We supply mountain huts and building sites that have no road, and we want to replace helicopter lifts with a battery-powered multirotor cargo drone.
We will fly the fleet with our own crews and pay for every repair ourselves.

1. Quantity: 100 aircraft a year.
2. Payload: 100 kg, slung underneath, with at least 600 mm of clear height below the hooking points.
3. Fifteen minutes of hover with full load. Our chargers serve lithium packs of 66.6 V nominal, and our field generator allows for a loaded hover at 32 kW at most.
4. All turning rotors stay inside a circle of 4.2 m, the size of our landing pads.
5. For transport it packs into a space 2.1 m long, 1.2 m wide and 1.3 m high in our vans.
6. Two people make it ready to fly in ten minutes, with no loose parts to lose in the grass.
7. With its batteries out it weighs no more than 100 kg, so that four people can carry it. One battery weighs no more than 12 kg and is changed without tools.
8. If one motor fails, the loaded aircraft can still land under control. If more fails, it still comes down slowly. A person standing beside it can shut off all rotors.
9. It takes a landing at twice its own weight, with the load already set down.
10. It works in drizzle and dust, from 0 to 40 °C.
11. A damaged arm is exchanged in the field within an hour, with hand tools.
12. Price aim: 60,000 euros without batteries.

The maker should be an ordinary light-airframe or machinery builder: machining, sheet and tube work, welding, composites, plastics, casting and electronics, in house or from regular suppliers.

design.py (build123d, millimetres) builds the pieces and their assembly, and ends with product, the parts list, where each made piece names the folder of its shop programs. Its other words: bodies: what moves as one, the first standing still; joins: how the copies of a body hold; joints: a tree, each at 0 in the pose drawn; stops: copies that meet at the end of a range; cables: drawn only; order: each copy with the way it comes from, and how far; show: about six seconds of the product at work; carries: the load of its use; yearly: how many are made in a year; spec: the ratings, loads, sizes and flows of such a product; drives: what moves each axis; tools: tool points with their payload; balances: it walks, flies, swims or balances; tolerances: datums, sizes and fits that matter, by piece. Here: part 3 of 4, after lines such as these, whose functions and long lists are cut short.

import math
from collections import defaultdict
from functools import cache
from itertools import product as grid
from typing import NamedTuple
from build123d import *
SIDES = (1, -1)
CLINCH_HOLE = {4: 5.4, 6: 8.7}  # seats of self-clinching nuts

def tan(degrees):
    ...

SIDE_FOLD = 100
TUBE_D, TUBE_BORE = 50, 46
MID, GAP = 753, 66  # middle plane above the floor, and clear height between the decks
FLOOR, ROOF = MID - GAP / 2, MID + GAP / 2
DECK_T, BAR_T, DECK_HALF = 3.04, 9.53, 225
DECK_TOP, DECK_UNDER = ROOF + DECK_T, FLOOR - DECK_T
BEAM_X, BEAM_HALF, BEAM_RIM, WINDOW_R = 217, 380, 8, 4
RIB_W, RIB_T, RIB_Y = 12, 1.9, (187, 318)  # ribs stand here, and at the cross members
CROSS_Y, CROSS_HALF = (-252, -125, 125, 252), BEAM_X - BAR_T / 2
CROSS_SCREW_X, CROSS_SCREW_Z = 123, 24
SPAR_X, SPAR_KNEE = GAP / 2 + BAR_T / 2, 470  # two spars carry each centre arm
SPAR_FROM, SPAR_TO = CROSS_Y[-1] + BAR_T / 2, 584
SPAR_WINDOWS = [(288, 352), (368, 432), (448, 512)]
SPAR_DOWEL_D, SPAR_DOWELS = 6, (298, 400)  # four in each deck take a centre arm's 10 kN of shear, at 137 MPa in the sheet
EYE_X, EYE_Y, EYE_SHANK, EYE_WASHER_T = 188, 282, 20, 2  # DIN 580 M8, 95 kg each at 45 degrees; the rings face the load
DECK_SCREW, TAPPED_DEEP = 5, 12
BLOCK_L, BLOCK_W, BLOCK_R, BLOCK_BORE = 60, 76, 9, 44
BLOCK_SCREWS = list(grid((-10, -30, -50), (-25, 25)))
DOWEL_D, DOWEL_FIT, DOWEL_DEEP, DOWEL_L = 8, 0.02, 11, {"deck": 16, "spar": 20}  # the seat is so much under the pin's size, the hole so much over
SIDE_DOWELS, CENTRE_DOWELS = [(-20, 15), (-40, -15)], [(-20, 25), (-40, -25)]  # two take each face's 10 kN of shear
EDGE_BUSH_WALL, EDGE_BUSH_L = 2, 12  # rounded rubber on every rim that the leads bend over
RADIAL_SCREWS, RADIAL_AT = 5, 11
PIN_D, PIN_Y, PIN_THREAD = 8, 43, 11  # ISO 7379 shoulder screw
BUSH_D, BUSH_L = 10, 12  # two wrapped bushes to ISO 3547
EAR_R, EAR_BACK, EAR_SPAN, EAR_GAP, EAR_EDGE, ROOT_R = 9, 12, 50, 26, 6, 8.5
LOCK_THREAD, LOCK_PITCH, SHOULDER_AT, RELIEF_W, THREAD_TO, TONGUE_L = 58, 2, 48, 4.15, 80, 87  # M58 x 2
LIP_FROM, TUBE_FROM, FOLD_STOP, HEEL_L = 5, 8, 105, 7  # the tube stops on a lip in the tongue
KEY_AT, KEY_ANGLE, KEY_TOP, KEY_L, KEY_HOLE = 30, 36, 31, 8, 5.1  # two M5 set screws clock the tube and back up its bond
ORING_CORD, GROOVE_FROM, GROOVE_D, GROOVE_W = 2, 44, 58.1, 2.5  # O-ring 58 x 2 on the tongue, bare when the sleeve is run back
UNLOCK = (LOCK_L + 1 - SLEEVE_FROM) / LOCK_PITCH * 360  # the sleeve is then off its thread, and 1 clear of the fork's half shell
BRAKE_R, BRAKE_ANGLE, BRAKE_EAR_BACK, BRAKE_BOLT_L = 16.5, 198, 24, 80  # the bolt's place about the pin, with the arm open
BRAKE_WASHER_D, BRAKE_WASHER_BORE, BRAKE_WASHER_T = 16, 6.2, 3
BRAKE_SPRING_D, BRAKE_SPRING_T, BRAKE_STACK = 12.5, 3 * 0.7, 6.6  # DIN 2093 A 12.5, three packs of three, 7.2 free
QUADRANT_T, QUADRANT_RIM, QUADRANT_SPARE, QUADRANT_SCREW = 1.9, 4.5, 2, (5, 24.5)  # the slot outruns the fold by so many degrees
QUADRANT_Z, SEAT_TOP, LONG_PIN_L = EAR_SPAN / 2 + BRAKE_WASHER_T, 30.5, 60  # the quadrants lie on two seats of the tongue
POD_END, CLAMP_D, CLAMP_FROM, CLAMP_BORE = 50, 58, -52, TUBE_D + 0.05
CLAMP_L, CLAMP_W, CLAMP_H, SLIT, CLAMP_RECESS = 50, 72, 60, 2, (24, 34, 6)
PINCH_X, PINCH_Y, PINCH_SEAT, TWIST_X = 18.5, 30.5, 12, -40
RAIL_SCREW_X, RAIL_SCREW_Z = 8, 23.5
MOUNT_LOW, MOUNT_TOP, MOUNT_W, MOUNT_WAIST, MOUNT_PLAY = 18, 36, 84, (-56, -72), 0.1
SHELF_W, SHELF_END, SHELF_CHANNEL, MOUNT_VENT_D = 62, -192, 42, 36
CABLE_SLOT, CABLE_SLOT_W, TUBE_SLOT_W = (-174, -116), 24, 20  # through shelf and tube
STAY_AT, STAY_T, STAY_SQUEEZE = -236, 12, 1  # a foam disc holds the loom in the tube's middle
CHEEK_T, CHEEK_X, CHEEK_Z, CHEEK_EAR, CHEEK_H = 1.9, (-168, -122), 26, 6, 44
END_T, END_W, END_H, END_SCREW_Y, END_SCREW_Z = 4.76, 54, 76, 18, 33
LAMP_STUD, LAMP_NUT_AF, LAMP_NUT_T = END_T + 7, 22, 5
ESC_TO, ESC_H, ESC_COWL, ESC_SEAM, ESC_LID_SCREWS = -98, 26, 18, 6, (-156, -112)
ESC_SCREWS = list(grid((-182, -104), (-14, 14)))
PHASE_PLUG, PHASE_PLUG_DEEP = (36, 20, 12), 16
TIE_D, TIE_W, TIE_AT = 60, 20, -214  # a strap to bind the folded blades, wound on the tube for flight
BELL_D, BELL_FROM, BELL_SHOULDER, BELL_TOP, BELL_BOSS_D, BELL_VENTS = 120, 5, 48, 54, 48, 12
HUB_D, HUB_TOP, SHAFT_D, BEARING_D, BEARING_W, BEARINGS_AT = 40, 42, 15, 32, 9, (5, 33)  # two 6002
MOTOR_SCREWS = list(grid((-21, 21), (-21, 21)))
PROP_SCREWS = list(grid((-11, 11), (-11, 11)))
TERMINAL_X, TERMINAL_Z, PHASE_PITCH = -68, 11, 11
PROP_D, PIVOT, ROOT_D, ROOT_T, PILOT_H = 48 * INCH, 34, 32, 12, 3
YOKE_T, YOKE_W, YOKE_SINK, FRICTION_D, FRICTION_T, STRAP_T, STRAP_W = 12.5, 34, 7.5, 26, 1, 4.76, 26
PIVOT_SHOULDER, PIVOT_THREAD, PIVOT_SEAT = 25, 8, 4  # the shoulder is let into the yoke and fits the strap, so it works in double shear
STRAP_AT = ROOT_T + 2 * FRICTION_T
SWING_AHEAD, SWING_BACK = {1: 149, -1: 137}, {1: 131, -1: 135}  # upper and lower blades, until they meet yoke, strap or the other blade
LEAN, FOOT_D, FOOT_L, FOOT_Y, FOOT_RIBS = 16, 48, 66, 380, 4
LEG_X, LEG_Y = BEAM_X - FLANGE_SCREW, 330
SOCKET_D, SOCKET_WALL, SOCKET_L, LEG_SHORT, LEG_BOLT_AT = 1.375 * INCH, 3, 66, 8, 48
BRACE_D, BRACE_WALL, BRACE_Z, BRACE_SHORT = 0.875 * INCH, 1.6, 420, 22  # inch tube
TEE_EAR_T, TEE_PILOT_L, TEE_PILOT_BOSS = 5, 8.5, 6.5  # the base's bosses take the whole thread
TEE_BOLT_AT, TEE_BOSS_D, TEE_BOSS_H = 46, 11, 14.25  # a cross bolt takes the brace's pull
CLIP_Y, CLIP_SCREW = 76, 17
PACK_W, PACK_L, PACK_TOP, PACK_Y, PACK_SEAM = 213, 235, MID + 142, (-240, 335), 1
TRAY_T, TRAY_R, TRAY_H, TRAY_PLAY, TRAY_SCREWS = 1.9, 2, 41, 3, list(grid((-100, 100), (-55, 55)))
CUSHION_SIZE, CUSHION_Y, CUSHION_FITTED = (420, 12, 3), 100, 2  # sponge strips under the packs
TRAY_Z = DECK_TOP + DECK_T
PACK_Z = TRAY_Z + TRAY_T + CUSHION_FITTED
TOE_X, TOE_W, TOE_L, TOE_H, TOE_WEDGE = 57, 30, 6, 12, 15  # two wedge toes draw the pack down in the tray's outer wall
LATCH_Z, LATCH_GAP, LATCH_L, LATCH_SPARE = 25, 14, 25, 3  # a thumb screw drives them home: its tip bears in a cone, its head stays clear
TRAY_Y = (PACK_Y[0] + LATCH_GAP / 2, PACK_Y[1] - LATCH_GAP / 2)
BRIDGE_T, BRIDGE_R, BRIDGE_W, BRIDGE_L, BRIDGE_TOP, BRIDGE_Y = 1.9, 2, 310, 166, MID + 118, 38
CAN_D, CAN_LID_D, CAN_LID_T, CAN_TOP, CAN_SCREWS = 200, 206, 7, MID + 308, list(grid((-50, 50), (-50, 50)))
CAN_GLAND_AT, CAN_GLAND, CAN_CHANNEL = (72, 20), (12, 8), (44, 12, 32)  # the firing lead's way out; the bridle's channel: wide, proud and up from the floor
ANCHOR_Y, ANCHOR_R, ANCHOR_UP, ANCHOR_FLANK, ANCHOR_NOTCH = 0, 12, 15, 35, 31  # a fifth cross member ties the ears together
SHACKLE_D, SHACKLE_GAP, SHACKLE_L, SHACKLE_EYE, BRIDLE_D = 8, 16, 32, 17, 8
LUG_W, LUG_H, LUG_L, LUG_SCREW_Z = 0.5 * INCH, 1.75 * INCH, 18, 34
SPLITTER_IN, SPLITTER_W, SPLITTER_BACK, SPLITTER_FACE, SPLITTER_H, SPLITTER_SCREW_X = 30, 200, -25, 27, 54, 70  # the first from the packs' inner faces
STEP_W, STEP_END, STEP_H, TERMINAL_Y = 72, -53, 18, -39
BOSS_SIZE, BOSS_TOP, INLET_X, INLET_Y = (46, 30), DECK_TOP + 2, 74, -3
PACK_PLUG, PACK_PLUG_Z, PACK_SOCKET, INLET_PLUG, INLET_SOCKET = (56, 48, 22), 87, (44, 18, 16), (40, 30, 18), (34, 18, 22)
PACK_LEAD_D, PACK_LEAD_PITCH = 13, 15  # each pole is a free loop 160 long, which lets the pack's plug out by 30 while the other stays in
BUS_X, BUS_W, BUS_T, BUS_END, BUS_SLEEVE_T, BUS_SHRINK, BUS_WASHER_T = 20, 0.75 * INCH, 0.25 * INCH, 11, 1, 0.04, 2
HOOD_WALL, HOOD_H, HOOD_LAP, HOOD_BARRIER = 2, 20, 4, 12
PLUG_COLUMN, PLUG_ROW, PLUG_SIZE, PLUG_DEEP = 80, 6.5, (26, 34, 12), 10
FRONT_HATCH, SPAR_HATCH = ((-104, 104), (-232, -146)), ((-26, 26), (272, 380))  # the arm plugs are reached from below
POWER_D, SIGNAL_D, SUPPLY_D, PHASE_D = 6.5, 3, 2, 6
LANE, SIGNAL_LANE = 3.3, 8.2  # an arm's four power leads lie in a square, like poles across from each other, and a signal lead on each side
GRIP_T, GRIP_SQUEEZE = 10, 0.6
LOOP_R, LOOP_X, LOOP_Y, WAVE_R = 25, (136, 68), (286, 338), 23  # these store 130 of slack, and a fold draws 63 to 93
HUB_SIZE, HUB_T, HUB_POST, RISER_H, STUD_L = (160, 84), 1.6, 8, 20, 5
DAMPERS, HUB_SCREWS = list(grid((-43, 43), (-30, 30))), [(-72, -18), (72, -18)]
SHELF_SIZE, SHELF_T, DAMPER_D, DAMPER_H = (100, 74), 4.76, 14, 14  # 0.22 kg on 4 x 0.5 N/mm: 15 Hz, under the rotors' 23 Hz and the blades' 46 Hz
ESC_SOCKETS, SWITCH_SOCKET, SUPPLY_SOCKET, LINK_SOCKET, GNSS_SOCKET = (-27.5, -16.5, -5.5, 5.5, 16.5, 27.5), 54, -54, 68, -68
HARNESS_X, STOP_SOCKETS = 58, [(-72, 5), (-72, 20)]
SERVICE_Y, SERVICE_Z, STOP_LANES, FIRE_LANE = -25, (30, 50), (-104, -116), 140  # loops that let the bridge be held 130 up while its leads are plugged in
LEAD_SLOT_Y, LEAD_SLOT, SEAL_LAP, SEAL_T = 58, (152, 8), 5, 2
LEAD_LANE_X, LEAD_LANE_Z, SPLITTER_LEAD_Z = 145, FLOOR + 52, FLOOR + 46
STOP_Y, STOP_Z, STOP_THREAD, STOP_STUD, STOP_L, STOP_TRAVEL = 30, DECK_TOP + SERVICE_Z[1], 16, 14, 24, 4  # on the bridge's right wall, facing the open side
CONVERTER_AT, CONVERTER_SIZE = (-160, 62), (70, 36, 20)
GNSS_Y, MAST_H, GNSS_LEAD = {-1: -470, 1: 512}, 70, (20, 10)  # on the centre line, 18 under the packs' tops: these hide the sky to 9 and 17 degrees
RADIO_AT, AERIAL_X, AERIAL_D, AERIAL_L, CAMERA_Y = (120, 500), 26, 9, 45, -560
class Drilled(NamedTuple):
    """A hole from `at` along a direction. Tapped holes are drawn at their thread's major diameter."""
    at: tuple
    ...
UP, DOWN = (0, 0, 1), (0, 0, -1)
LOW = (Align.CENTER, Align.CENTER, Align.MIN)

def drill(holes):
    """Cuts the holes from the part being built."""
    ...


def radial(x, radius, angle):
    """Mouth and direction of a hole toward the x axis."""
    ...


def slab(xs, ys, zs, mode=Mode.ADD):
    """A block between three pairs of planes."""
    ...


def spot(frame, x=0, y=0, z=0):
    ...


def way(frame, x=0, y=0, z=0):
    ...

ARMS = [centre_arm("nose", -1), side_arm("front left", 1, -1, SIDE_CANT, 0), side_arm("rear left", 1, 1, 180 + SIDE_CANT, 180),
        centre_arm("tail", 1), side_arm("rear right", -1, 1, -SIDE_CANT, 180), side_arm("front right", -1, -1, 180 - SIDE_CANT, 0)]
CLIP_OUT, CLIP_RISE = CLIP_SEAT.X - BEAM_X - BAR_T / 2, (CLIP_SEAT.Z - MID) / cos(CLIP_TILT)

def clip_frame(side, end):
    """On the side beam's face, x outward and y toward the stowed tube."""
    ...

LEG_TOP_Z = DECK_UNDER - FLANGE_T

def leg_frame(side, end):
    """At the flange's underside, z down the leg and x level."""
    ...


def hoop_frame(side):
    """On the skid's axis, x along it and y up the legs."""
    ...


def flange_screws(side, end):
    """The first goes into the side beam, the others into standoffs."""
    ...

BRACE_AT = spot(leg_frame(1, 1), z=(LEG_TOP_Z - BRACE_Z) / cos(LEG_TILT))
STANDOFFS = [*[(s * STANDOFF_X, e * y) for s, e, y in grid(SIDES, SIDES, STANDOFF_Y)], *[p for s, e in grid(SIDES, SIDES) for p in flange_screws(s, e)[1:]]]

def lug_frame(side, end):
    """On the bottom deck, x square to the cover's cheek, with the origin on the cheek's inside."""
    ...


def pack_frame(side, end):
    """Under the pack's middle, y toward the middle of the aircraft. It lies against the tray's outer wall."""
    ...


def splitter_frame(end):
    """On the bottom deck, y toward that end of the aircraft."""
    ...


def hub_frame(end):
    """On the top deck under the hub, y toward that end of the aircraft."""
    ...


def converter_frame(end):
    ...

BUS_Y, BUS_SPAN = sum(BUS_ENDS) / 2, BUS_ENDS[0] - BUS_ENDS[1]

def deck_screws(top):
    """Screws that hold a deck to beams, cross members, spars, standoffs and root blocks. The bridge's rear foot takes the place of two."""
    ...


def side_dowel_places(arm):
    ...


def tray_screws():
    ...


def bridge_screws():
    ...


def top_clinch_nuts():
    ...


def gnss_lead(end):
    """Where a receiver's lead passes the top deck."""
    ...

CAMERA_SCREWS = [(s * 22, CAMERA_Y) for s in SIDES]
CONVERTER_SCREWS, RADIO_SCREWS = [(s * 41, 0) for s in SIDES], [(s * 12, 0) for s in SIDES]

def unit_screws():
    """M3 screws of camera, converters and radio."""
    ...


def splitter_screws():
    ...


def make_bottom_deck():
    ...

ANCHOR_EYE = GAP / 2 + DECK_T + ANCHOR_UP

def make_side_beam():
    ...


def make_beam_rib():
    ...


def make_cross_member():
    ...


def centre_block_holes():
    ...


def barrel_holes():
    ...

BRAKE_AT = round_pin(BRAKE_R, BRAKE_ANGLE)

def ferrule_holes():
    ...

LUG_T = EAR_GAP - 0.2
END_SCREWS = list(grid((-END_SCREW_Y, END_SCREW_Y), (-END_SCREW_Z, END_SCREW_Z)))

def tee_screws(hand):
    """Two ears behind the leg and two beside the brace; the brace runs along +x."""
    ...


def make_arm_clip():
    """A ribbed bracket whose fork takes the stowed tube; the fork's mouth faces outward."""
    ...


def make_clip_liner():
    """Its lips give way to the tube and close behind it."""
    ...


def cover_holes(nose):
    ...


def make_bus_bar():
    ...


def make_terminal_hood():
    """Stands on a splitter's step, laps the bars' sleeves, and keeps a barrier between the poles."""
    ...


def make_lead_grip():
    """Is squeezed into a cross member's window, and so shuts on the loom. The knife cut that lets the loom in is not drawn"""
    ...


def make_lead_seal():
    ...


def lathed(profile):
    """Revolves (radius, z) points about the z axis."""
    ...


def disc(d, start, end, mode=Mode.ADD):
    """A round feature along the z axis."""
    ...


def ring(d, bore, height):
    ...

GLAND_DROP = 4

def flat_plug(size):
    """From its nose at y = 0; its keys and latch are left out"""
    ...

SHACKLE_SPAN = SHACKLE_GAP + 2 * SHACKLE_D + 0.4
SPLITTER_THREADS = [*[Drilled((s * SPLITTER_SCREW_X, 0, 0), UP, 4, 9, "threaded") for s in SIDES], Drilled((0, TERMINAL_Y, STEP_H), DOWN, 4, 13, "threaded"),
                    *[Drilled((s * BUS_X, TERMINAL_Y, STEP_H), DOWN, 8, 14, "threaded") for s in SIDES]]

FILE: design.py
def make_power_splitter():
    """Its two inlets rise through the top deck; the bus bars end on its step."""
    with BuildPart() as block:
        slab((-SPLITTER_W / 2, SPLITTER_W / 2), (SPLITTER_BACK, SPLITTER_FACE), (0, SPLITTER_H))
        slab((-STEP_W / 2, STEP_W / 2), (STEP_END, SPLITTER_BACK), (0, STEP_H))
        with BuildSketch():
            with Locations(*[(s * INLET_X, INLET_Y) for s in SIDES]):
                RectangleRounded(*BOSS_SIZE, WINDOW_R)
        extrude(amount=BOSS_TOP - FLOOR)
        with Locations(*[(s * INLET_X, INLET_Y, BOSS_TOP - FLOOR) for s in SIDES]):
            Box(*INLET_SOCKET, align=(Align.CENTER, Align.CENTER, Align.MAX), mode=Mode.SUBTRACT)
        with Locations(*[(k * PLUG_COLUMN, SPLITTER_FACE - PLUG_DEEP, GAP / 2 + up * PLUG_ROW) for k, up in grid((-1, 0, 1), SIDES)]):
            Box(*PLUG_SIZE, align=(Align.CENTER, Align.MIN, Align.CENTER), mode=Mode.SUBTRACT)
        drill(SPLITTER_THREADS)
    return block.part


def make_arm_plug():
    return flat_plug(PLUG_SIZE)


def make_bus_sleeve():
    with BuildPart() as sleeve:
        with BuildSketch(Plane.XZ):
            with Locations((0, BUS_T / 2)):
                RectangleRounded(BUS_W + 2 * BUS_SLEEVE_T, BUS_T + 2 * BUS_SLEEVE_T, BUS_SLEEVE_T)
                Rectangle(BUS_W - BUS_SHRINK, BUS_T - BUS_SHRINK, mode=Mode.SUBTRACT)
        extrude(amount=BUS_SPAN / 2 + STEP_END - TERMINAL_Y - 0.5, both=True)
    return sleeve.part


def make_bus_washer():
    return ring(18, 8.4, BUS_WASHER_T)


def make_stop_switch():
    """From the panel's outside at z = 0."""
    with BuildPart() as switch:
        disc(STOP_THREAD + 6, 0, 5)
        disc(STOP_THREAD, -STOP_STUD, 0)
        disc(STOP_THREAD - 2, -STOP_L, -STOP_STUD)
        disc(10.1, -4, 5, Mode.SUBTRACT)
        disc(12.1, -6 - STOP_TRAVEL, -4, Mode.SUBTRACT)
    return switch.part


def make_stop_button():
    with BuildPart() as head:
        lathed([(0, -6), (6, -6), (6, -4), (5, -4), (5, 5 + STOP_TRAVEL), (15, 5 + STOP_TRAVEL), (15, 14), (11, 17), (0, 18)])
        slab((-3, 3), (-0.8, 0.8), (11, 18), Mode.SUBTRACT)  # for the key that releases it
    return head.part


CONVERTER_THREADS = [Drilled((x, y, 0), UP, 3, 6, "threaded") for x, y in CONVERTER_SCREWS]
CAMERA_THREADS = [Drilled((x, 0, 0), UP, 3, 6, "threaded") for x, _ in CAMERA_SCREWS]
RADIO_THREADS = [Drilled((x, y, 0), UP, 3, 6, "threaded") for x, y in RADIO_SCREWS]


def make_converter():
    with BuildPart() as unit:
        Box(*CONVERTER_SIZE, align=LOW)
        Box(90, 12, 7, align=LOW)
        with Locations((0, 0, CONVERTER_SIZE[2])):
            with GridLocations(0, 6, 1, 5):
                Box(CONVERTER_SIZE[0], 3, 8, mode=Mode.SUBTRACT)
        drill(CONVERTER_THREADS)
    return unit.part


def make_camera():
    """Sits on the bottom deck under the nose arm and looks forward beneath the cover."""
    with BuildPart() as camera:
        Box(54, 24, 11, align=LOW)
        with Locations(Plane.XZ.offset(12).shift_origin((0, -12, 5.5))):
            Cylinder(5, 12, align=LOW)
        drill(CAMERA_THREADS)
    return camera.part


def cased(size, radius):
    with BuildPart() as case:
        with BuildSketch():
            RectangleRounded(size[0], size[1], radius)
        extrude(amount=size[2])
        chamfer(case.faces().sort_by(Axis.Z)[-1].edges(), 1.5)
    return case.part


CONTROLLER_SIZE, GNSS_SIZE, RADIO_SIZE = (78, 54, 22), (56, 56, 18), (70, 30, 20)

def make_flight_controller():
    return cased(CONTROLLER_SIZE, 4)


def make_gnss_receiver():
    with BuildPart() as receiver:
        add(cased(GNSS_SIZE, GNSS_SIZE[0] / 2 - 2))
        disc(4, -STUD_L, 0)
    return receiver.part


def make_radio():
    """Its two stub aerials reach down through the bottom deck, where nothing screens them from the ground."""
    with BuildPart() as radio:
        add(cased(RADIO_SIZE, 3))
        with GridLocations(2 * AERIAL_X, 0, 2, 1):
            Cylinder(AERIAL_D / 2, AERIAL_L, align=(Align.CENTER, Align.CENTER, Align.MAX))
        drill(RADIO_THREADS)
    return radio.part


def top_thread(d, height):
    return [Drilled((0, 0, height), DOWN, d, STUD_L + 1.5, "threaded")]


def make_damper():
    with BuildPart() as damper:
        disc(DAMPER_D, 0, DAMPER_H)
        disc(3, -STUD_L, 0)
        drill(top_thread(3, DAMPER_H))
    return damper.part


def make_spacer(d, height):
    """Hexagon, with a stud below and a thread above."""
    with BuildPart() as spacer:
        with BuildSketch():
            RegularPolygon({3: 5.5, 4: 8}[d] / 2, 6, major_radius=False)
        extrude(amount=height)
        disc(d, -STUD_L, 0)
        drill(top_thread(d, height))
    return spacer.part


def make_dowel(d, length):
    with BuildPart() as pin:
        disc(d, 0, length)
        chamfer(pin.edges().filter_by(GeomType.CIRCLE), d / 10)
    return pin.part


def make_set_screw():
    with BuildPart() as screw:
        lathed([(0, -KEY_L), (1.9, -KEY_L), (2.5, 0.6 - KEY_L), (2.5, 0), (0, 0)])
        with BuildSketch():
            RegularPolygon(1.25, 6, major_radius=False)
        extrude(amount=-3, mode=Mode.SUBTRACT)
    return screw.part


def make_screw(standard, d, length):
    """Head on z = 0 and shank toward -z."""
    key = {"ISO7380": {3: 2, 4: 2.5, 5: 3, 6: 4}, "ISO4762": {3: 2.5, 4: 3, 5: 4, 6: 5, 8: 6}, "ISO10642": {5: 3}, "TAPPING": {2.9: 1.5}}[standard][d]
    if standard == "ISO7380":
        r, top = {3: 5.7, 4: 7.6, 5: 9.5, 6: 10.5}[d] / 2, 0.55 * d
        head = [(d / 2, 0), (r, 0), (r, 0.15 * top), (0.75 * r, 0.7 * top), (0.45 * r, top)]
    elif standard == "ISO10642":
        top, head = 0, [(d / 2, -0.62 * d), (1.12 * d, 0)]
    else:
        r, top = {2.9: 5.5, 3: 5.5, 4: 7, 5: 8.5, 6: 10, 8: 13}[d] / 2, d if standard == "ISO4762" else 2.4
        head = [(d / 2, 0), (r, 0), (r, 0.9 * top), (0.9 * r, top)]
    with BuildPart() as screw:
        lathed([(0, -length), (0.38 * d, -length), (d / 2, 0.12 * d - length), *head, (0, top)])
        with BuildSketch(Plane.XY.offset(top)):
            RegularPolygon(key / 2, 6, major_radius=False)
        extrude(amount=-0.35 * d, mode=Mode.SUBTRACT)
    return screw.part


def make_lock_nut(d):
    flats, body, top = {4: (7, 3.2, 5), 5: (8, 4.7, 6.2), 6: (10, 5.2, 7), 8: (13, 6.8, 9.2)}[d]
    with BuildPart() as nut:
        with BuildSketch():
            RegularPolygon(flats / 2, 6, major_radius=False)
        extrude(amount=body)
        disc(0.92 * flats, body, top)
        disc(d, 0, top, Mode.SUBTRACT)
    return nut.part


def make_clinch_nut(d):
    body, top = {4: (7.9, 2), 6: (11, 4)}[d]
    with BuildPart() as nut:
        disc(body, 0, top)
        disc(CLINCH_HOLE[d], -0.9, 0)
        disc(d, -0.9, top, Mode.SUBTRACT)
    return nut.part


# ---------------------------------------------------------------- Layout: places, bodies, joins and order
# Screws in metal threads go in with medium thread locker, which the joins don't list
# Every lead is made up beforehand and ends in a plug that passes each opening on its way. A controller's lead is drawn down its tube as the
# controller is fitted, and through the root as the arm is pinned. The order shows the plugs and leaves the leads out

places, bodies = defaultdict(list), defaultdict(list, frame=[])
joins, joints, stops, drives, cables, order = [], [], [], [], [], []
SCREW_NAMES = {"ISO7380": "Button screw", "ISO4762": "Cap screw", "ISO10642": "Countersunk screw", "TAPPING": "Tapping screw"}
screw_sizes = {}


def put(piece, at, body="frame"):
    places[piece].append(at)
    bodies[body].append(copy := f"{piece}-{len(places[piece])}")
    return copy


def step(steps, copies, source=None, travel=0):
    entry = {"put": [copies] if isinstance(copies, str) else list(copies)}
    steps.append(entry if source is None else {**entry, "from": source, "travel": travel})


def fit(steps, piece, at, source, travel, body="frame"):
    """Places one copy, and records the way it comes in."""
    step(steps, copy := put(piece, at, body), source, travel)
    return copy


def group(steps, name, inner, source, travel):
    steps.append({"group": name, "steps": inner})
    step(steps, "@" + name, source, travel)


def screws(steps, standard, d, length, frame, seats, along, body="frame"):
    """Screws that go in side by side; seats are under their heads."""
    size = f"{d}x{length}" if standard == "TAPPING" else f"M{d}x{length}"
    piece = f"{SCREW_NAMES[standard]} {size}"
    screw_sizes[piece] = f"{standard} {size}"
    back = -way(frame, *along)
    copies = [put(piece, Location(Plane(spot(frame, *seat), z_dir=back)), body) for seat in seats]
    step(steps, copies, back, length + 6)
    return copies


def button(steps, d, length, frame, seats, along, body="frame"):
    return screws(steps, "ISO7380", d, length, frame, seats, along, body)


def at_z(points, z):
    return [(x, y, z) for x, y in points]


WORLD, FLIP = Location(), Rot(X=180)
ALONG_Y = Rot(Z=90) * Rot(X=90)  # stands a flat bar on its edge, fore and aft


def rib_on(y, length):
    """A rib on each side beam, with its two screws."""
    for s in SIDES:
        face = Location(Plane((s * (BEAM_X + BAR_T / 2), y, MID), (0, s, 0), (s, 0, 0)))
        fit(order, "Beam rib", face, (s, 0, 0), 20)
        button(order, 5, length, face, [(0, k * CROSS_SCREW_Z, RIB_T) for k in SIDES], DOWN)


def dowels(steps, d, length, frame, seats, side, host):
    """Pins that are pressed in from outside, through a plate, into one face of their host."""
    face, out = frame * Rot(X=90 - 90 * side), way(frame, z=side)
    step(steps, pins := [put(f"Dowel {d}x{length}", face * Pos(x, side * y, GAP / 2 - DOWEL_DEEP)) for x, y in seats], out, length + 6)
    joins.extend([pin, host, "press"] for pin in pins)


def lay_frame():
    step(order, put("Bottom deck", Pos(0, 0, DECK_UNDER)))
    for s in SIDES:
        fit(order, "Side beam", Pos(s * BEAM_X, 0, MID) * ALONG_Y, UP, 80)
    liners = {}
    for s, e in grid(SIDES, SIDES):
        clip = fit(order, "Arm clip", clip_frame(s, e), (s, 0, 0), 60)
        liners[s, e] = fit(order, "Clip liner", clip_frame(s, e) * Pos(CLIP_OUT, CLIP_RISE), (s, 0, 0), 60)
        joins.append([liners[s, e], clip, "glue"])
        button(order, 5, 20, clip_frame(s, e), [(-BAR_T, k * CLIP_SCREW, 0) for k in SIDES], (1, 0, 0))
    for y in (*CROSS_Y[1:3], ANCHOR_Y):
        fit(order, "Cross member", Pos(0, y, MID) * Rot(X=90), UP, 80)
    splitters = lay_power()
    webs = {e: fit(order, "Cross member", Pos(0, e * CROSS_Y[-1], MID) * Rot(X=90), UP, 80) for e in SIDES}
    for y in CROSS_Y:
        rib_on(y, 20)
    for y, e in grid(RIB_Y, SIDES):
        rib_on(e * y, 10)
    for s in SIDES:
        button(order, 5, 20, WORLD, [(s * (BEAM_X + BAR_T / 2), ANCHOR_Y, MID + k * CROSS_SCREW_Z) for k in SIDES], (-s, 0, 0))
    fit(order, "Camera", Pos(0, CAMERA_Y, FLOOR), UP, 110)
    fit(order, "Radio", Pos(*RADIO_AT, FLOOR), UP, 110)
    step(order, [put("Converter", converter_frame(e)) for e in SIDES], UP, 80)
    button(order, 3, 8, WORLD, at_z(unit_screws(), DECK_UNDER), UP)
    pinned = []
    roots = {arm.name: lay_root(arm, pinned) for arm in ARMS}
    step(order, [put("Standoff", Pos(x, y, FLOOR)) for x, y in STANDOFFS], UP, 80)
    step(order, [put("Cover lug", lug_frame(s, e)) for s, e in grid(SIDES, SIDES)], UP, 80)
    button(order, 4, 12, WORLD, [spot(lug_frame(s, e), -LUG_L / 2 - 1, 0, -DECK_T) for s, e in grid(SIDES, SIDES)], UP)
    button(order, DECK_SCREW, 12, WORLD, at_z(deck_screws(False), DECK_UNDER), UP)
    eyes = [Location(Plane((s * EYE_X, e * EYE_Y, FLOOR), (s * EYE_X, e * EYE_Y, 0), UP)) for s, e in grid(SIDES, SIDES)]
    step(order, [put("Eye bolt", eye * Pos(0, 0, -DECK_T) * FLIP) for eye in eyes], DOWN, EYE_SHANK + 5)
    step(order, [put("Eye washer", eye) for eye in eyes], UP, 80)
    step(order, [put("Lock nut M8", eye * Pos(0, 0, EYE_WASHER_T)) for eye in eyes], UP, 80)
    inner = []
    step(inner, deck := put("Top deck", Pos(0, 0, ROOF)))
    step(inner, nuts := [put("Clinch nut M4", Pos(x, y, ROOF) * FLIP) for x, y in top_clinch_nuts()], DOWN, 8)
    joins.extend([nut, deck, "press"] for nut in nuts)
    step(inner, [put("Grommet", Pos(*gnss_lead(e), ROOF)) for e in SIDES], UP, 10)
    group(order, "top deck", inner, UP, 60)
    button(order, DECK_SCREW, 12, WORLD, at_z(deck_screws(True), DECK_TOP), DOWN)
    for s, (d, seats, host) in grid(SIDES, pinned):
        dowels(order, d, DOWEL_L["deck"], Pos(0, 0, MID), seats, s, host)
    return roots, liners, splitters, webs, deck


def lay_root(arm, pinned):
    """A block gets its fork or its two spars before it goes between the decks. pinned: takes what is later dowelled to them."""
    inner = []
    step(inner, block := put("Side block" if arm.side else "Centre block", arm.block))
    joins.append([fit(inner, "Edge bush", arm.block * Pos(-BLOCK_L, 0, 0) * Rot(Y=90), way(arm.block, x=-1), EDGE_BUSH_L + 2), block, "glue"])
    if arm.side:
        joins.append([fork := fit(inner, "Side fork", arm.hinge, way(arm.base, x=1), 60), block, "glue"])
        for hole in barrel_holes():
            button(inner, 4, 10, arm.hinge, [hole.at], hole.along)
        joins.append([fit(inner, "Edge bush", arm.hinge * Rot(Y=-90), way(arm.base, x=1), 60), fork, "glue"])
        pinned.append((DOWEL_D, side_dowel_places(arm), block))
    else:
        for s in SIDES:
            spar = fit(inner, "Spar", Rot(Z=180 * (arm.end < 0)) * Pos(s * SPAR_X, 0, MID) * ALONG_Y, (s * arm.end, 0, 0), 20)
            pinned.append((SPAR_DOWEL_D, [(s * arm.end * SPAR_X, arm.end * y) for y in SPAR_DOWELS], spar))
        for s in SIDES:
            button(inner, 5, 20, arm.block, [(x, y, s * (GAP / 2 + BAR_T)) for x, y in BLOCK_SCREWS], (0, 0, -s))
            dowels(inner, DOWEL_D, DOWEL_L["spar"], arm.block, CENTRE_DOWELS, s, block)
    group(order, f"{arm.name} root", inner, UP, 100)
    return fork if arm.side else block


def lay_power():
    """The sleeved bars slide in through two cross members, from the tail."""
    splitters = {-1: fit(order, "Power splitter", splitter_frame(-1), UP, 80)}
    for s in SIDES:
        inner, seat = [], Pos(s * BUS_X, BUS_Y, FLOOR + STEP_H)
        step(inner, bar := put("Bus bar", seat))
        joins.append([fit(inner, "Bus sleeve", seat, (0, 1, 0), BUS_SPAN + 2 * BUS_END), bar, "press"])  # shrunk on
        group(order, f"bus bar {s}", inner, (0, 1, 0), 700)
    splitters[1] = fit(order, "Power splitter", splitter_frame(1), (0, 1, 0), 460)
    button(order, 4, 10, WORLD, at_z(splitter_screws(), DECK_UNDER), UP)
    for e in SIDES:
        ledge, terminals = splitter_frame(e) * Pos(0, 0, STEP_H), [(s * BUS_X, TERMINAL_Y) for s in SIDES]
        step(order, [put("Bus washer", ledge * Pos(x, y, BUS_T)) for x, y in terminals], UP, 60)
        screws(order, "ISO4762", 8, 20, ledge, at_z(terminals, BUS_T + BUS_WASHER_T), DOWN)
        fit(order, "Terminal hood", ledge, UP, 60)
        button(order, 4, 30, ledge, [(0, TERMINAL_Y, HOOD_H)], DOWN)
    return splitters


def lay_gear():
    for s in SIDES:
        inner = []
        step(inner, hoop := put("Leg hoop", hoop_frame(s)))
        for e in SIDES:
            inner.append({"put": [foot := put("Foot", hoop_frame(s) * Pos(e * FOOT_Y, 0, 0))], "along": hoop})
            joins.append([foot, hoop, "glue"])
        for e in SIDES:
            leg, weldment = leg_frame(s, e), []
            turn = 0 if way(leg, y=1).Z < 0 else 180
            step(weldment, plate := put("Leg flange", Pos(s * LEG_X, e * LEG_Y, LEG_TOP_Z) * Rot(Z={(1, 1): 0, (-1, 1): 90, (-1, -1): 180, (1, -1): 270}[s, e])))
            joins.append([fit(weldment, "Leg socket", leg * Rot(Z=turn), DOWN, 20), plate, "weld"])
            group(inner, f"leg socket {s} {e}", weldment, way(leg, z=-1), SOCKET_L + 10)
            button(inner, 5, 45, leg, [(s * e * SOCKET_D / 2, 0, LEG_BOLT_AT)], (-s * e, 0, 0))
            fit(inner, "Lock nut M5", leg * Pos(-s * e * SOCKET_D / 2, 0, LEG_BOLT_AT) * Rot(Y=-90 * s * e), way(leg, x=-s * e), 16)
        group(order, f"leg hoop {s}", inner, DOWN, 60)
        button(order, 5, 20, WORLD, [(x, y, LEG_TOP_Z) for e in SIDES for x, y in flange_screws(s, e)], UP)
        hoops[s] = hoop
    for e in SIDES:
        centre = Vector(0, e * BRACE_AT.Y, BRACE_Z)
        tees = {}
        for s in SIDES:
            inward = Vector(-s, 0, 0)
            tees[s] = Location(Plane(centre - inward * BRACE_AT.X, inward, inward.cross(way(leg_frame(s, e), z=1))))
        bases = {s: fit(order, "Tee base", tee * FLIP, way(tee, z=-1), 40) for s, tee in tees.items() if way(tee, z=1).Y > 0}
        caps = {s: fit(order, "Tee cap", tee, way(tee, z=1), 40) for s, tee in tees.items() if s not in bases}
        brace = fit(order, "Brace", Location(Plane(centre, (1, 0, 0), way(tees[1], z=1))), way(tees[min(bases)], z=1), 60)
        for s, tee in tees.items():
            if s in bases:
                caps[s] = fit(order, "Tee cap", tee, way(tee, z=1), 40)
            else:
                bases[s] = fit(order, "Tee base", tee * FLIP, way(tee, z=-1), 40)
            screws(order, "TAPPING", 2.9, 13, tee, at_z(tee_screws(1), TEE_EAR_T), DOWN)
            button(order, 4, 35, tee, [(TEE_BOLT_AT, 0, TEE_BOSS_H)], DOWN)
            fit(order, "Lock nut M4", tee * FLIP * Pos(TEE_BOLT_AT, 0, TEE_BOSS_H), way(tee, z=-1), 12)
            joins.extend([half, tube, "clamp"] for half in (bases[s], caps[s]) for tube in (hoops[s], brace))


def lay_drive(steps, arm, up):
    """One motor with its controller on their mount, then the propeller."""
    level_name = f"{arm.name} {'upper' if up > 0 else 'lower'}"
    body, rotor = f"{arm.name} arm", f"{level_name} rotor"
    mount = arm.pod if up > 0 else arm.pod * FLIP
    motor, outward, inner = mount * Pos(0, 0, MOUNT_TOP), way(mount, z=1), []
    step(inner, put("Motor mount", mount, body))
    controller = fit(inner, "Speed controller", motor, outward, 70, body)
    button(inner, 3, 10, mount, at_z(ESC_SCREWS, CLAMP_H / 2), UP, body)
    socket = motor * Pos(ESC_TO + ESC_COWL - PHASE_PLUG_DEEP, 0, TERMINAL_Z) * Rot(Z=-90)
    joins.append([fit(inner, "Phase plug", socket, way(mount, x=1), PHASE_PLUG_DEEP + 4, body), controller, "press"])  # the motor slides in with it
    fixed = [put("Motor base", motor, body), put("Motor stator", motor, body), *[put("Motor bearing", motor * Pos(0, 0, z), body) for z in BEARINGS_AT]]
    turning = [put("Motor bell", motor, rotor), put("Motor magnets", motor, rotor)]
    step(inner, fixed + turning, way(mount, x=1), 130)
    screws(inner, "ISO10642", 5, 14, mount, at_z(MOTOR_SCREWS, CLAMP_H / 2), UP, body)
    group(steps, f"{level_name} drive", inner, outward, 30)
    for s in SIDES:
        button(steps, 4, 14, mount, [(k * RAIL_SCREW_X, s * MOUNT_W / 2, RAIL_SCREW_Z) for k in SIDES], (0, -s, 0), body)
    joints.append({"name": rotor, "type": "hinge", "on": body, "moves": rotor, "at": motor.position, "axis": outward})
    # Direct drive, with the lower rotor in the upper one's wake. Loaded hover, 338 N a pod: 10.2 N m at 1930 (upper) and 2010 rpm (lower).
    # Full thrust, 715 N a pod: 21.5 N m at 2810 and 2920 rpm, for which 60 rpm/V asks 49 V of the 60 that the packs give under load.
    drives.append({"joint": rotor, "by": [fixed[1], turning[1]], "rated": 12, "peak": 24, "speed": 2950 * 6})

    yoke = motor * Pos(0, 0, BELL_TOP)
    fit(steps, "Blade yoke", yoke, outward, 10, rotor)
    screws(steps, "ISO4762", 4, 12, yoke, at_z(PROP_SCREWS, YOKE_T - YOKE_SINK), DOWN, rotor)
    pivots = {s: yoke * Pos(0, s * up * PIVOT, YOKE_T) for s in SIDES}
    step(steps, [put("Blade washer", pivot, rotor) for pivot in pivots.values()], outward, 10)
    blades = {}
    for s in SIDES:
        root = arm.pod * Pos(0, s * PIVOT, up * (MOUNT_TOP + BELL_TOP + YOKE_T + FRICTION_T + ROOT_T / 2)) * Rot(Z=90 * s)
        blades[s] = put("Upper blade" if up > 0 else "Lower blade", root, blade_name(arm, up, s))
    step(steps, blades.values(), outward, 50)
    step(steps, washers := [put("Blade washer", pivot * Pos(0, 0, FRICTION_T + ROOT_T), rotor) for pivot in pivots.values()], outward, 30)
    fit(steps, "Blade strap", yoke * Pos(0, 0, YOKE_T + STRAP_AT), outward, 30, rotor)
    step(steps, [put("Disc springs", pivot * Pos(0, 0, STRAP_AT + STRAP_T), rotor) for pivot in pivots.values()], outward, 30)
    step(steps, [put("Blade bolt", pivot * Pos(0, 0, PIVOT_SHOULDER - PIVOT_SEAT), rotor) for pivot in pivots.values()], outward, 50)
    for s, washer in zip(SIDES, washers):
        name = blade_name(arm, up, s)
        joints.append({"name": name, "type": "hinge", "on": rotor, "moves": name, "at": pivots[s].position, "axis": way(arm.pod, z=s),
                       "range": sorted((s * up * SWING_AHEAD[up], -s * up * SWING_BACK[up])), "holds_by": [washer, blades[s]]})


def blade_name(arm, up, side):
    return f"{arm.name} {'upper' if up > 0 else 'lower'} blade {'a' if side > 0 else 'b'}"


def lay_pod(steps, arm, tube):
    body, pod, outward = f"{arm.name} arm", arm.pod, way(arm.pod, x=1)
    joins.append([fit(steps, "Pod clamp", pod, outward, 120, body), tube, "clamp"])
    button(steps, 4, 6, pod, [(TWIST_X, -CLAMP_D / 2, 0)], (0, 1, 0), body)
    screws(steps, "ISO4762", 5, 25, pod, [(s * PINCH_X, PINCH_Y, PINCH_SEAT) for s in SIDES], DOWN, body)
    joins.append([fit(steps, "Loom stay", pod * Pos(STAY_AT, 0, 0) * Location(Plane.YZ), outward, POD_END - STAY_AT + 5, body), tube, "press"])
    for up in SIDES:
        slot = pod * Rot(X=90 - 90 * up) * Pos(sum(CABLE_SLOT) / 2, 0, TUBE_D / 2)
        joins.append([fit(steps, "Slot bush", slot, way(slot, z=1), 15, body), tube, "glue"])
        lay_drive(steps, arm, up)
    for s in SIDES:
        cheek = pod * Pos(sum(CHEEK_X) / 2, s * SHELF_W / 2, 0) * Rot(X=-90 * s)
        fit(steps, "Pod cheek", cheek, way(pod, y=s), 40, body)
        button(steps, 3, 8, pod, [(x, s * (SHELF_W / 2 + CHEEK_T), k * CHEEK_Z) for x, k in grid(CHEEK_X, SIDES)], (0, -s, 0), body)
    end = pod * Pos(POD_END, 0, 0) * Location(Plane.YZ)
    inner = []
    step(inner, put("Pod end", end, body))
    fit(inner, "Lamp", end * Pos(0, 0, END_T), outward, 30, body)
    fit(inner, "Lamp nut", end * FLIP, -outward, 20, body)
    group(steps, f"{arm.name} lamp", inner, outward, 30)
    button(steps, 3, 10, end, at_z(END_SCREWS, END_T), DOWN, body)
    steps.append({"put": [tie := put("Blade tie", pod * Pos(TIE_AT, 0, 0) * Rot(Y=90), body)], "in_place": "wound"})
    joins.append([tie, tube, "tie"])


def lay_lock(steps, arm, tube, body):
    """Tongue, bushes and sleeve on their tube."""
    along, inner = way(arm.hinge, x=1), []
    step(inner, tongue := put("Tongue" if arm.side else "Centre tongue", arm.hinge, body))
    for s in SIDES:
        seat = arm.hinge * Pos(0, PIN_Y, s * (LUG_T - BUSH_L - 0.8) / 2 - BUSH_L / 2)
        joins.append([fit(inner, "Hinge bush", seat, way(arm.hinge, z=s), 20, body), tongue, "press"])
    seal = fit(inner, "O-ring", arm.hinge * Pos(GROOVE_FROM + GROOVE_W / 2, 0, 0) * Rot(Y=90), along, 50, body)
    group(steps, f"{arm.name} tongue", inner, -along, 100)
    joins.append([tongue, tube, "glue"])
    for s in SIDES:
        at, inward = radial(KEY_AT, KEY_TOP, s * KEY_ANGLE)
        fit(steps, "Set screw M5x8", arm.hinge * Location(Plane(at, z_dir=-Vector(inward))), -way(arm.hinge, *inward), KEY_L + 6, body)
    joins.append([fit(steps, "Tube bush", arm.hinge * Pos(LIP_FROM, 0, 0) * Rot(Y=90), -along, 30, body), tube, "glue"])
    name = f"{arm.name} sleeve"
    sleeve = fit(steps, "Sleeve", arm.hinge, along, arm.length + 60 if arm.side else 210, name)
    joints.append({"name": name, "type": "screw", "pitch": LOCK_PITCH, "on": body, "moves": name, "at": arm.hinge.position, "axis": along,
                   "range": [0, UNLOCK], "comes_out": True, "holds_by": [seal, sleeve]})
    stops.append({"joint": name, "at": 0, "between": [sleeve, tongue]})  # on the cone, which takes the fork's half shell with the tongue's
    return tongue, sleeve


def lay_brake(arm, body):
    """Washers and quadrants go on each side of the fork; the bolt is drawn up until its springs stand at their fitted height."""
    outside = QUADRANT_Z + QUADRANT_T + BRAKE_WASHER_T
    for s in SIDES:
        out, bolt = way(arm.hinge, z=s), arm.hinge * Pos(*BRAKE_AT) * Rot(X=90 - 90 * s)
        washer = fit(order, "Brake washer", bolt * Pos(0, 0, EAR_SPAN / 2), out, 20, body)
        quadrant = fit(order, "Quadrant", arm.hinge * Pos(0, 0, s * (QUADRANT_Z + QUADRANT_T / 2) - QUADRANT_T / 2), out, 20)
        button(order, 4, 10, arm.hinge, [(*QUADRANT_SCREW, s * (QUADRANT_Z + QUADRANT_T))], (0, 0, -s))
        fit(order, "Brake washer", bolt * Pos(0, 0, QUADRANT_Z + QUADRANT_T), out, 20, body)
    bolt = arm.hinge * Pos(*BRAKE_AT)
    fit(order, "Brake springs", bolt * Pos(0, 0, outside), way(bolt, z=1), 20, body)
    screws(order, "ISO4762", 6, BRAKE_BOLT_L, bolt, [(0, 0, outside + BRAKE_STACK)], DOWN, body)
    fit(order, "Lock nut M6", bolt * FLIP * Pos(0, 0, outside), way(bolt, z=-1), 20, body)
    return [washer, quadrant]


def lay_arm(arm, root, liner):
    """root: a side arm's fork, or a centre arm's block."""
    body, outward, inner = f"{arm.name} arm", way(arm.base, x=1), []
    fold = {"name": f"{arm.name} fold", "type": "hinge", "on": "frame", "moves": body, "at": spot(arm.hinge, y=PIN_Y), "after": {f"{arm.name} sleeve": UNLOCK}}
    roll = Rot(X=180 * (way(arm.hinge, y=1).dot(way(arm.base, y=1)) < -0.5))
    step(inner, tube := put("Side tube" if arm.side else "Centre tube", arm.pod * roll, body))
    if arm.side:
        fork = root
        tongue, sleeve = lay_lock(inner, arm, tube, body)
        fold["after"].update({blade_name(arm, up, s): 90 for up, s in grid(SIDES, SIDES)})
        fold.update(axis=way(arm.hinge, z=1), range=[0, SIDE_FOLD])
        stops.append({"joint": fold["name"], "at": SIDE_FOLD, "between": [tube, liner]})
    else:
        fixed = []
        step(fixed, stub := put("Stub tube", arm.block))
        tongue, sleeve = lay_lock(fixed, arm, stub, "frame")
        group(order, f"{arm.name} stub", fixed, outward, 90)
        joins.append([stub, root, "glue"])
        for hole in centre_block_holes()[-RADIAL_SCREWS:]:
            button(order, 4, 8, arm.block, [hole.at], hole.along)
        joins.append([fit(inner, "Ferrule", arm.hinge, -outward, 30, body), tube, "glue"])
        fork = fit(inner, "Centre fork", arm.hinge, -outward, 80, body)
        joins.append([fork, tube, "glue"])
        for hole in ferrule_holes():
            button(inner, 4, 10, arm.hinge, [hole.at], hole.along, body)
        joins.append([fit(inner, "Plug bush", arm.hinge * Rot(Y=-90), -outward, 60, body), fork, "glue"])
        fold.update(axis=way(arm.hinge, z=-1), range=[0, FOLD_STOP])
        stops.append({"joint": fold["name"], "at": FOLD_STOP, "between": [tongue, fork]})
    stops.append({"joint": fold["name"], "at": 0, "between": [tongue, fork]})
    lay_pod(inner, arm, tube)
    group(order, body, inner, outward, 80)
    # The sleeve holds the arm open. Folded, a side arm is held by its clip, and a centre arm by its brake
    joints.append({**fold, "holds_by": [sleeve, fork] if arm.side else lay_brake(arm, body)})
    piece, length, pinned = ("Hinge pin", EAR_SPAN, "frame") if arm.side else ("Long hinge pin", LONG_PIN_L, body)
    pin = arm.hinge * Pos(0, PIN_Y, 0) * Rot(X=180 * (way(arm.hinge, z=1).Z < -0.5))
    fit(order, piece, pin * Pos(0, 0, length / 2), way(pin, z=1), 80, pinned)
    fit(order, "Lock nut M6", pin * FLIP * Pos(0, 0, length / 2), way(pin, z=-1), 20, pinned)


def socket_frame(arm):
    """At the floor of an arm's two sockets, y out of them."""
    return splitter_frame(arm.end) * Pos(arm.side * arm.end * PLUG_COLUMN, SPLITTER_FACE - PLUG_DEEP, GAP / 2)


def plug_arm(arm, splitter, web):
    """With the arm pinned, its two plugs go in from below; then a grip takes the leads' pull off them."""
    socket, ahead = socket_frame(arm), Vector(0, arm.end, 0)
    for up in SIDES:
        path = [ahead * (SPAR_HATCH[1][0] + 12 - abs(socket.position.Y)), (0, 0, -GAP)]
        order.append({"put": [plug := put("Arm plug", socket * Pos(0, 0, up * PLUG_ROW))], "path": path})
        joins.append([plug, splitter, "press"])  # held by sprung contacts and a latch
    seat = Location(Plane((socket.position.X, arm.end * (SPAR_FROM - GRIP_T), MID), (-arm.end, 0, 0), ahead))
    joins.append([fit(order, "Lead grip", seat, ahead, GRIP_T + 2), web, "press"])


HUB_Z = DECK_TOP + HUB_POST
SHELF_Z = HUB_Z + HUB_T + RISER_H + DAMPER_H
SHACKLES = {1: "left shackle", -1: "right shackle"}
STOP_FRAME = Pos(-BRIDGE_W / 2, BRIDGE_Y + STOP_Y, STOP_Z) * Rot(Y=-90)


def shackle_frame(side):
    """On the ear's hole, y outboard."""
    return Pos(side * BEAM_X, ANCHOR_Y, MID + ANCHOR_EYE) * Rot(Z=-90 * side)


def latch_frame(side, end):
    """On the pack's inner face, z out along its thumb screw."""
    return pack_frame(side, end) * Pos(0, PACK_L / 2, LATCH_Z) * Rot(X=-90)


def lay_avionics(deck):
    hub, shelf = Pos(0, BRIDGE_Y, HUB_Z), Pos(0, BRIDGE_Y, SHELF_Z)
    for e in SIDES:
        joins.append([fit(order, "Lead seal", hub_frame(e) * Pos(0, LEAD_SLOT_Y, 0), UP, 40), deck, "glue"])
    step(order, [put("Hub post", hub * Pos(x, y, -HUB_POST)) for x, y in DAMPERS + HUB_SCREWS], UP, 20)
    fit(order, "Hub board", hub, UP, 40)
    button(order, 3, 6, hub, at_z(HUB_SCREWS, HUB_T), DOWN)
    step(order, [put("Shelf post", hub * Pos(x, y, HUB_T)) for x, y in DAMPERS], UP, 30)
    step(order, [put("Damper", shelf * Pos(x, y, -DAMPER_H)) for x, y in DAMPERS], UP, 20)
    plate = fit(order, "Avionics shelf", shelf, UP, 30)
    button(order, 3, 10, shelf, at_z(DAMPERS, SHELF_T), DOWN)
    joins.append([fit(order, "Flight controller", shelf * Pos(0, 0, SHELF_T), UP, 30), plate, "glue"])  # on double-sided tape
    for e, name in ((-1, "Nose mast"), (1, "Tail mast")):
        fit(order, name, Pos(0, GNSS_Y[e], DECK_TOP), UP, 40)
        fit(order, "GNSS receiver", Pos(0, GNSS_Y[e], DECK_TOP + MAST_H), UP, 40)

def lay_top(splitters):
    for s, e in grid(SIDES, SIDES):
        fit(order, "Tray pad", Pos(s * TRAY_SCREWS[-1][0], TRAY_Y[e > 0], DECK_TOP), UP, 40)
    for e in SIDES:
        inner, seat = [], Pos(0, TRAY_Y[e > 0], TRAY_Z) * Rot(Z=180 * (e > 0))
        step(inner, tray := put("Pack tray", seat))
        step(inner, nuts := [put("Clinch nut M6", latch_frame(s, e) * Pos(0, 0, LATCH_GAP) * FLIP) for s in SIDES], (0, e, 0), 8)
        joins.extend([nut, tray, "press"] for nut in nuts)
        step(inner, strips := [put("Cushion", seat * Pos(0, k * CUSHION_Y, TRAY_T)) for k in SIDES], UP, TRAY_H)
        joins.extend([strip, tray, "glue"] for strip in strips)
        group(order, f"tray {e}", inner, UP, 60)
    button(order, 4, 12, WORLD, at_z(tray_screws(), TRAY_Z + TRAY_T), DOWN)
    for e, name in ((-1, "Nose cover"), (1, "Tail cover")):
        fit(order, name, Rot(Z=180 * (e < 0)), UP, 170)
        for hole in cover_holes(e < 0):
            seat = Rot(Z=180 * (e < 0)) * Location(Plane(hole.at, z_dir=hole.along))
            fit(order, "Cover washer", seat, way(seat, z=-1), 10)
            fit(order, "Cover screw", seat * FLIP, way(seat, z=-1), 16)
    inner, bridge = [], Pos(0, BRIDGE_Y, BRIDGE_TOP - BRIDGE_T)
    step(inner, put("Bridge", bridge))
    fit(inner, "Parachute", bridge * Pos(0, 0, BRIDGE_T), UP, 20)
    button(inner, 5, 10, bridge, at_z(CAN_SCREWS, 0), UP)
    step(inner, stop := [put("Stop switch", STOP_FRAME), put("Stop button", STOP_FRAME, "stop button")], (-1, 0, 0), STOP_L + 4)
    fit(inner, "Switch nut", STOP_FRAME * Pos(0, 0, -BRIDGE_T) * FLIP, (1, 0, 0), STOP_L + 4)
    joints.append({"name": "stop button", "type": "slide", "on": "frame", "moves": "stop button", "at": STOP_FRAME.position, "axis": (1, 0, 0),
                   "range": [0, STOP_TRAVEL], "holds_by": stop})
    stops.extend({"joint": "stop button", "at": at, "between": stop} for at in (0, STOP_TRAVEL))
    group(order, "bridge", inner, UP, 130)
    button(order, 4, 8, WORLD, at_z(bridge_screws(), DECK_TOP + BRIDGE_T), DOWN)
    for s, name in SHACKLES.items():  # each through the eye of its bridle leg
        fit(order, "Shackle", shackle_frame(s), UP, 40, name)
        fit(order, "Shackle pin", shackle_frame(s) * Pos(0, SHACKLE_SPAN / 2, 0) * Rot(X=-90), (s, 0, 0), SHACKLE_SPAN + 4, name)
        joints.append({"name": name, "type": "hinge", "on": "frame", "moves": name, "at": shackle_frame(s).position, "axis": (1, 0, 0), "slack": True})
    for s, e in grid(SIDES, SIDES):
        order.append({"put": [pack := put("Pack", pack_frame(s, e))], "path": [(0, -e * (TOE_L + 0.5), 0), (0, 0, 110)]})
        fit(order, "Thumb screw", latch_frame(s, e) * Pos(0, 0, LATCH_GAP + TRAY_T + LATCH_SPARE), (0, -e, 0), LATCH_L)
        # Both plugs of a pack's lead are held by sprung contacts and a latch, and come off by hand
        joins.append([fit(order, "Inlet plug", splitter_frame(e) * Pos(s * e * INLET_X, INLET_Y, BOSS_TOP - FLOOR), UP, 110), splitters[e], "press"])
        joins.append([fit(order, "Pack plug", pack_frame(s, e) * Pos(0, PACK_L / 2, PACK_PLUG_Z), (0, -e, 0), PACK_SOCKET[1] + 2), pack, "press"])


# ---------------------------------------------------------------- Cables
# Main rail: four 18S 44 Ah packs, 66.6 V (75.6 V full), 460 A in loaded hover and 1400 A at full thrust, which is 350 A a pack. Each pack
#   has its own 400 A fuse, and a lead of 2 x 50 mm2 with 500 A plugs to an inlet of a power splitter. Behind each inlet is a solid-state
#   main switch with precharge, so a loose plug is never live. Sleeved 120 mm2 bus bars join the two splitters behind their switches, and
#   end under hoods. Both poles are insulated from the frame, and no live metal is bare.
# Rotors: each controller (200 A) draws 38 A in hover and 117 A at full thrust through its own 125 A fuse in a splitter, a latched 150 A
#   plug and a 10 mm2 silicone pair; a fault there costs one rotor. The same plug carries its signal, which the splitter passes on from the
#   hub. Each motor has three phase leads and a plug. There is no brake or encoder. The upper controller feeds the pod's lamp.
#   An arm's six leads run in one braided sleeve, which is not drawn
# 12 V rails: each splitter has a fused outlet, ahead of its switches, for one converter of 5 A. Each converter feeds the flight controller
#   through its own fuse, diode, capacitor and latched harness. Each harness has one rotor of every pod, upper and lower in turn, so three of
#   each hand: either alone balances in roll, pitch and yaw. Both carry the radio link and the firing line.
#   Fused and joined by diodes, the converters feed radio, camera and two 5 V regulators, each through its own fuse on the hub.
# 5 V rails: 0.1 A for each satellite receiver. The two receivers, 980 apart, give the heading; the front one's compass backs them up.
# A signal lead's cores are drawn as one cable, and its latched plug and its ties are left out
# Stop: the four main switches are on only while 12 V stands on one of two run lines. Each line has its own converter, fuse, lead and break
#   contact of the stop button, and a ground pin between its two ends. A blown fuse, broken core or short so switches its own line off: it
#   cannot keep the rail live, and alone it cannot drop the aircraft. The flight controller reads both lines and both splitters' outputs
#   back, and will not arm until it has seen them all go off and on. The button latches, and only its key releases it; the pods' lamps burn
#   while the rail is live. The parachute unit opens the switches by a cut line of its own, from its own battery, before it fires: on its own
#   radio channel, on its own sensors, or at the flight controller's word. The crew stop the rotors from afar by that channel.

def bent(body, radius, *corners):
    """Points and headings along straight runs with round bends between them."""
    corners = [Vector(c) for c in corners]
    ways = [(b - a).normalized() for a, b in zip(corners, corners[1:])]
    through = [[body, corners[0], ways[0]]]
    for corner, before, after in zip(corners[1:], ways, ways[1:]):
        reach = radius * tan(before.get_angle(after) / 2)
        through += [[body, corner - before * reach, before], [body, corner + after * reach, after]]
    return through + [[body, corners[-1], ways[-1]]]


def cable(d, colour, through):
    apart = [through[0]] + [b for a, b in zip(through, through[1:]) if (b[1] - a[1]).length > 0.5]
    cables.append({"d": d, "finish": f"{colour} rubber", "through": apart})


def loom_line(arm):
    """The middle of an arm's leads, from their plugs through grip, root block and fold joint.
    Folding draws the slack from a loop behind the grip (side arms) or from waves between the spars (nose and tail)."""
    start, outward = spot(socket_frame(arm), y=PLUG_SIZE[1]), way(arm.base, x=1)
    inlet = spot(arm.block, -BLOCK_L - EDGE_BUSH_WALL)
    if arm.side:
        (far, near), (first, second) = LOOP_X, LOOP_Y
        corners = [(arm.side * x, arm.end * y, MID) for x, y in ((PLUG_COLUMN, first), (far, first), (far, second), (near, second))]
        corners.append(inlet + outward * ((arm.side * near - inlet.X) / outward.X))
    else:
        dip, y = WAVE_R * tan(30), SPAR_FROM + 2
        waves = [(y + dip, 0), (y + 2 * dip, -1), *[(y + 3 * dip + (2 * k + 1) * WAVE_R, s * (-1) ** k) for k in range(4) for s in (-1, 1)]]
        waves.append((waves[-1][0] + 2 * WAVE_R - 3, -1))
        corners = [*[(0, arm.end * y, MID + z * WAVE_R) for y, z in waves], inlet - outward * 18]
    line = bent("frame", LOOP_R if arm.side else WAVE_R, start, *corners, spot(arm.base, -30))
    return line + [[f"{arm.name} arm", spot(arm.base, 40), outward]]


def into_arm(arm, y, z):
    """One lead of the loom, so far to the left of its middle and above it."""
    through = []
    for body, point, heading in loom_line(arm):
        left = Vector(UP).cross(heading) if arm.side else way(arm.base, y=1)
        through.append([body, point + left * y + heading.cross(left) * z, heading])
    return through


def wire_arm(arm):
    body, pod, gland = f"{arm.name} arm", arm.pod, MOUNT_TOP - GLAND_DROP
    for up in SIDES:
        z = up * LANE
        for d, colour, y, x, gland_y in ((POWER_D, "red", z, -142, z), (POWER_D, "black", -z, -142, -z), (SIGNAL_D, "grey", up * SIGNAL_LANE, -160, up * 2)):
            cable(d, colour, into_arm(arm, y, z) + bent(body, 21, spot(pod, STAY_AT - 10, y, z), spot(pod, x, y, z), spot(pod, x, gland_y, up * gland)))
        plug = ESC_TO + ESC_COWL - PHASE_PLUG_DEEP + PHASE_PLUG[1]
        for k in (-1, 0, 1):
            cable(PHASE_D, "black", bent(body, 0, *[spot(pod, x, k * PHASE_PITCH, up * (MOUNT_TOP + TERMINAL_Z)) for x in (plug, TERMINAL_X)]))
    for y, colour in ((1.5, "red"), (-1.5, "black")):
        cable(SUPPLY_D, colour, bent(body, 12, spot(pod, -125, y, gland), spot(pod, -125, y, 0), spot(pod, POD_END + END_T - LAMP_STUD, y, 0)))


def from_hub(end, x, z):
    """Corners of a lead from a socket on the hub's edge, through the seal and down to a height."""
    high, hub = HUB_POST + HUB_T + 3, hub_frame(end)
    return [spot(hub, x, HUB_SIZE[1] / 2 - 2, high), spot(hub, x, LEAD_SLOT_Y, high), spot(hub, x, LEAD_SLOT_Y, z - DECK_TOP)]


def wire_end(end):
    """Pack leads, and the leads of splitter, converter, receiver and camera or radio at one end."""
    splitter, converter = splitter_frame(end), converter_frame(end)
    for s, (pole, colour) in grid(SIDES, zip(SIDES, ("red", "black"))):
        high, low, y = PACK_Z + PACK_PLUG_Z, BOSS_TOP + INLET_PLUG[2] / 2, spot(splitter, y=INLET_Y + pole * PACK_LEAD_PITCH / 2).Y
        radius, inlet = (high - low) / 2, INLET_X - INLET_PLUG[0] / 2
        loop = [((PACK_W + PACK_SEAM - PACK_PLUG[0]) / 2, high), (inlet - 2 - radius, high), (inlet - 2 - radius, low), (inlet, low)]
        cable(PACK_LEAD_D, colour, bent("frame", radius, *[(s * x, y, z) for x, z in loop]))
    for x in (*ESC_SOCKETS, SWITCH_SOCKET):
        cable(SIGNAL_D, "grey", bent("frame", 10, *from_hub(end, x, SPLITTER_LEAD_Z), spot(splitter, x, SPLITTER_BACK, SPLITTER_LEAD_Z - FLOOR)))
    for pole, colour in zip(SIDES, ("red", "black")):
        x, y, z, apart = CONVERTER_AT[0] - 6 * pole, 4 * pole, 13, pole * (SUPPLY_D + 0.5) / 2
        cable(SIGNAL_D, colour, bent("frame", 20, spot(splitter, -SPLITTER_W / 2, y, z), spot(splitter, x, y, z), spot(converter, -6 * pole, CONVERTER_SIZE[1] / 2, z)))
        outlet = spot(converter, CONVERTER_SIZE[0] / 2, LEAD_SLOT_Y - CONVERTER_AT[1], z - apart)
        cable(SUPPLY_D, colour, bent("frame", 10, *from_hub(end, SUPPLY_SOCKET + apart, outlet.Z), outlet))
    (x, y), lane, z = gnss_lead(end), end * LEAD_LANE_X, LEAD_LANE_Z
    turn = BRIDGE_Y + end * LEAD_SLOT_Y
    cable(SIGNAL_D, "grey", bent("frame", 10, *from_hub(end, GNSS_SOCKET, z), (-lane, turn, z), (-lane, y, z), (x, y, z - 12), (x, y, DECK_TOP + MAST_H)))
    if end > 0:
        last = [(lane, RADIO_AT[1], z), (lane, RADIO_AT[1], FLOOR + RADIO_SIZE[2])]
    else:
        x, window_y = CAMERA_SCREWS[1][0], -sum(SPAR_WINDOWS[-1]) / 2
        last = [(lane, window_y, z), (x, window_y, FLOOR + 20), (x, CAMERA_Y + 36, FLOOR + 5), (x, CAMERA_Y + 12, FLOOR + 5)]
    cable(SIGNAL_D, "grey", bent("frame", 10, *from_hub(end, LINK_SOCKET, z), (lane, turn, z), *last))


def wire_bridge():
    """Under the bridge: the flight controller's two harnesses, the run lines and the firing lead. Over it: the parachute's bridle."""
    board, level_z = HUB_Z + HUB_T, SHELF_Z + SHELF_T + CONTROLLER_SIZE[2] / 2
    lying, round_can = BRIDGE_TOP + BRIDLE_D / 2 + 0.5, CAN_D / 2 + BRIDLE_D / 2 + 2
    for s in SIDES:
        x = s * HARNESS_X
        cable(5, "grey", bent("frame", 16, (s * CONTROLLER_SIZE[0] / 2, BRIDGE_Y, level_z), (x, BRIDGE_Y, level_z), (x, BRIDGE_Y, board + 8)))
        crown, channel = spot(shackle_frame(s), z=SHACKLE_L + 1.5 * SHACKLE_D), (s * BRIDLE_D, BRIDGE_Y + round_can)
        plan = [(crown.X, crown.Y), (s * CAN_D / 4.5, BRIDGE_Y + round_can - 4), channel]
        foot, *rest = bent("frame", 3 * BRIDLE_D, crown, *at_z(plan, lying), (*channel, BRIDGE_TOP + CAN_CHANNEL[2]))
        cable(BRIDLE_D, "black", [[SHACKLES[s], *foot[1:]], *rest])
    low, high = (DECK_TOP + z for z in SERVICE_Z)

    def service_loop(lane, socket, *start):
        x, y = socket[0], BRIDGE_Y + socket[1]
        corners = [(lane, start[-1][1], high), (lane, SERVICE_Y, high), (lane, SERVICE_Y, low), (lane, y, low), (x, y, low), (x, y, board + 8)]
        cable(SIGNAL_D, "grey", bent("frame", 9.5, *start, *corners))

    for s, lane, socket in zip(SIDES, STOP_LANES, STOP_SOCKETS):
        service_loop(lane, socket, tuple(spot(STOP_FRAME, 0, 4 * s, -STOP_L)))
    x, y = CAN_GLAND_AT[0], BRIDGE_Y + CAN_GLAND_AT[1]
    service_loop(FIRE_LANE, CAN_GLAND_AT, (x, y, BRIDGE_TOP - CAN_GLAND[1]), (x, y, high))


hoops = {}
arm_roots, clip_liners, power_splitters, outer_webs, top_deck = lay_frame()
lay_gear()
for each in ARMS:
    lay_arm(each, arm_roots[each.name], clip_liners.get((each.side, each.end)))
    plug_arm(each, power_splitters[each.end], outer_webs[each.end])
    wire_arm(each)
lay_avionics(top_deck)
lay_top(power_splitters)
for each in SIDES:
    wire_end(each)
wire_bridge()


def copies(piece, shape):
    return [at * shape for at in places[piece]]


if __name__ == "__main__":
    assembly = Compound(children=[
        *copies("Bottom deck", make_bottom_deck()),  # Bottom deck
        *copies("Side beam", make_side_beam()),  # Side beam
        *copies("Beam rib", make_beam_rib()),  # Beam rib
        *copies("Arm clip", make_arm_clip()),  # Arm clip
        *copies("Clip liner", make_clip_liner()),  # Clip liner
        *copies("Cross member", make_cross_member()),  # Cross member
        *copies("Power splitter", make_power_splitter()),  # Power splitter
        *copies("Bus bar", make_bus_bar()),  # Bus bar
        *copies("Bus sleeve", make_bus_sleeve()),  # Bus sleeve
        *copies("Bus washer", make_bus_washer()),  # Bus washer
        *copies("Terminal hood", make_terminal_hood()),  # Terminal hood
        *copies("Arm plug", make_arm_plug()),  # Arm plug
        *copies("Lead grip", make_lead_grip()),  # Lead grip
        *copies("Lead seal", make_lead_seal()),  # Lead seal
        *copies("Converter", make_converter()),  # Converter
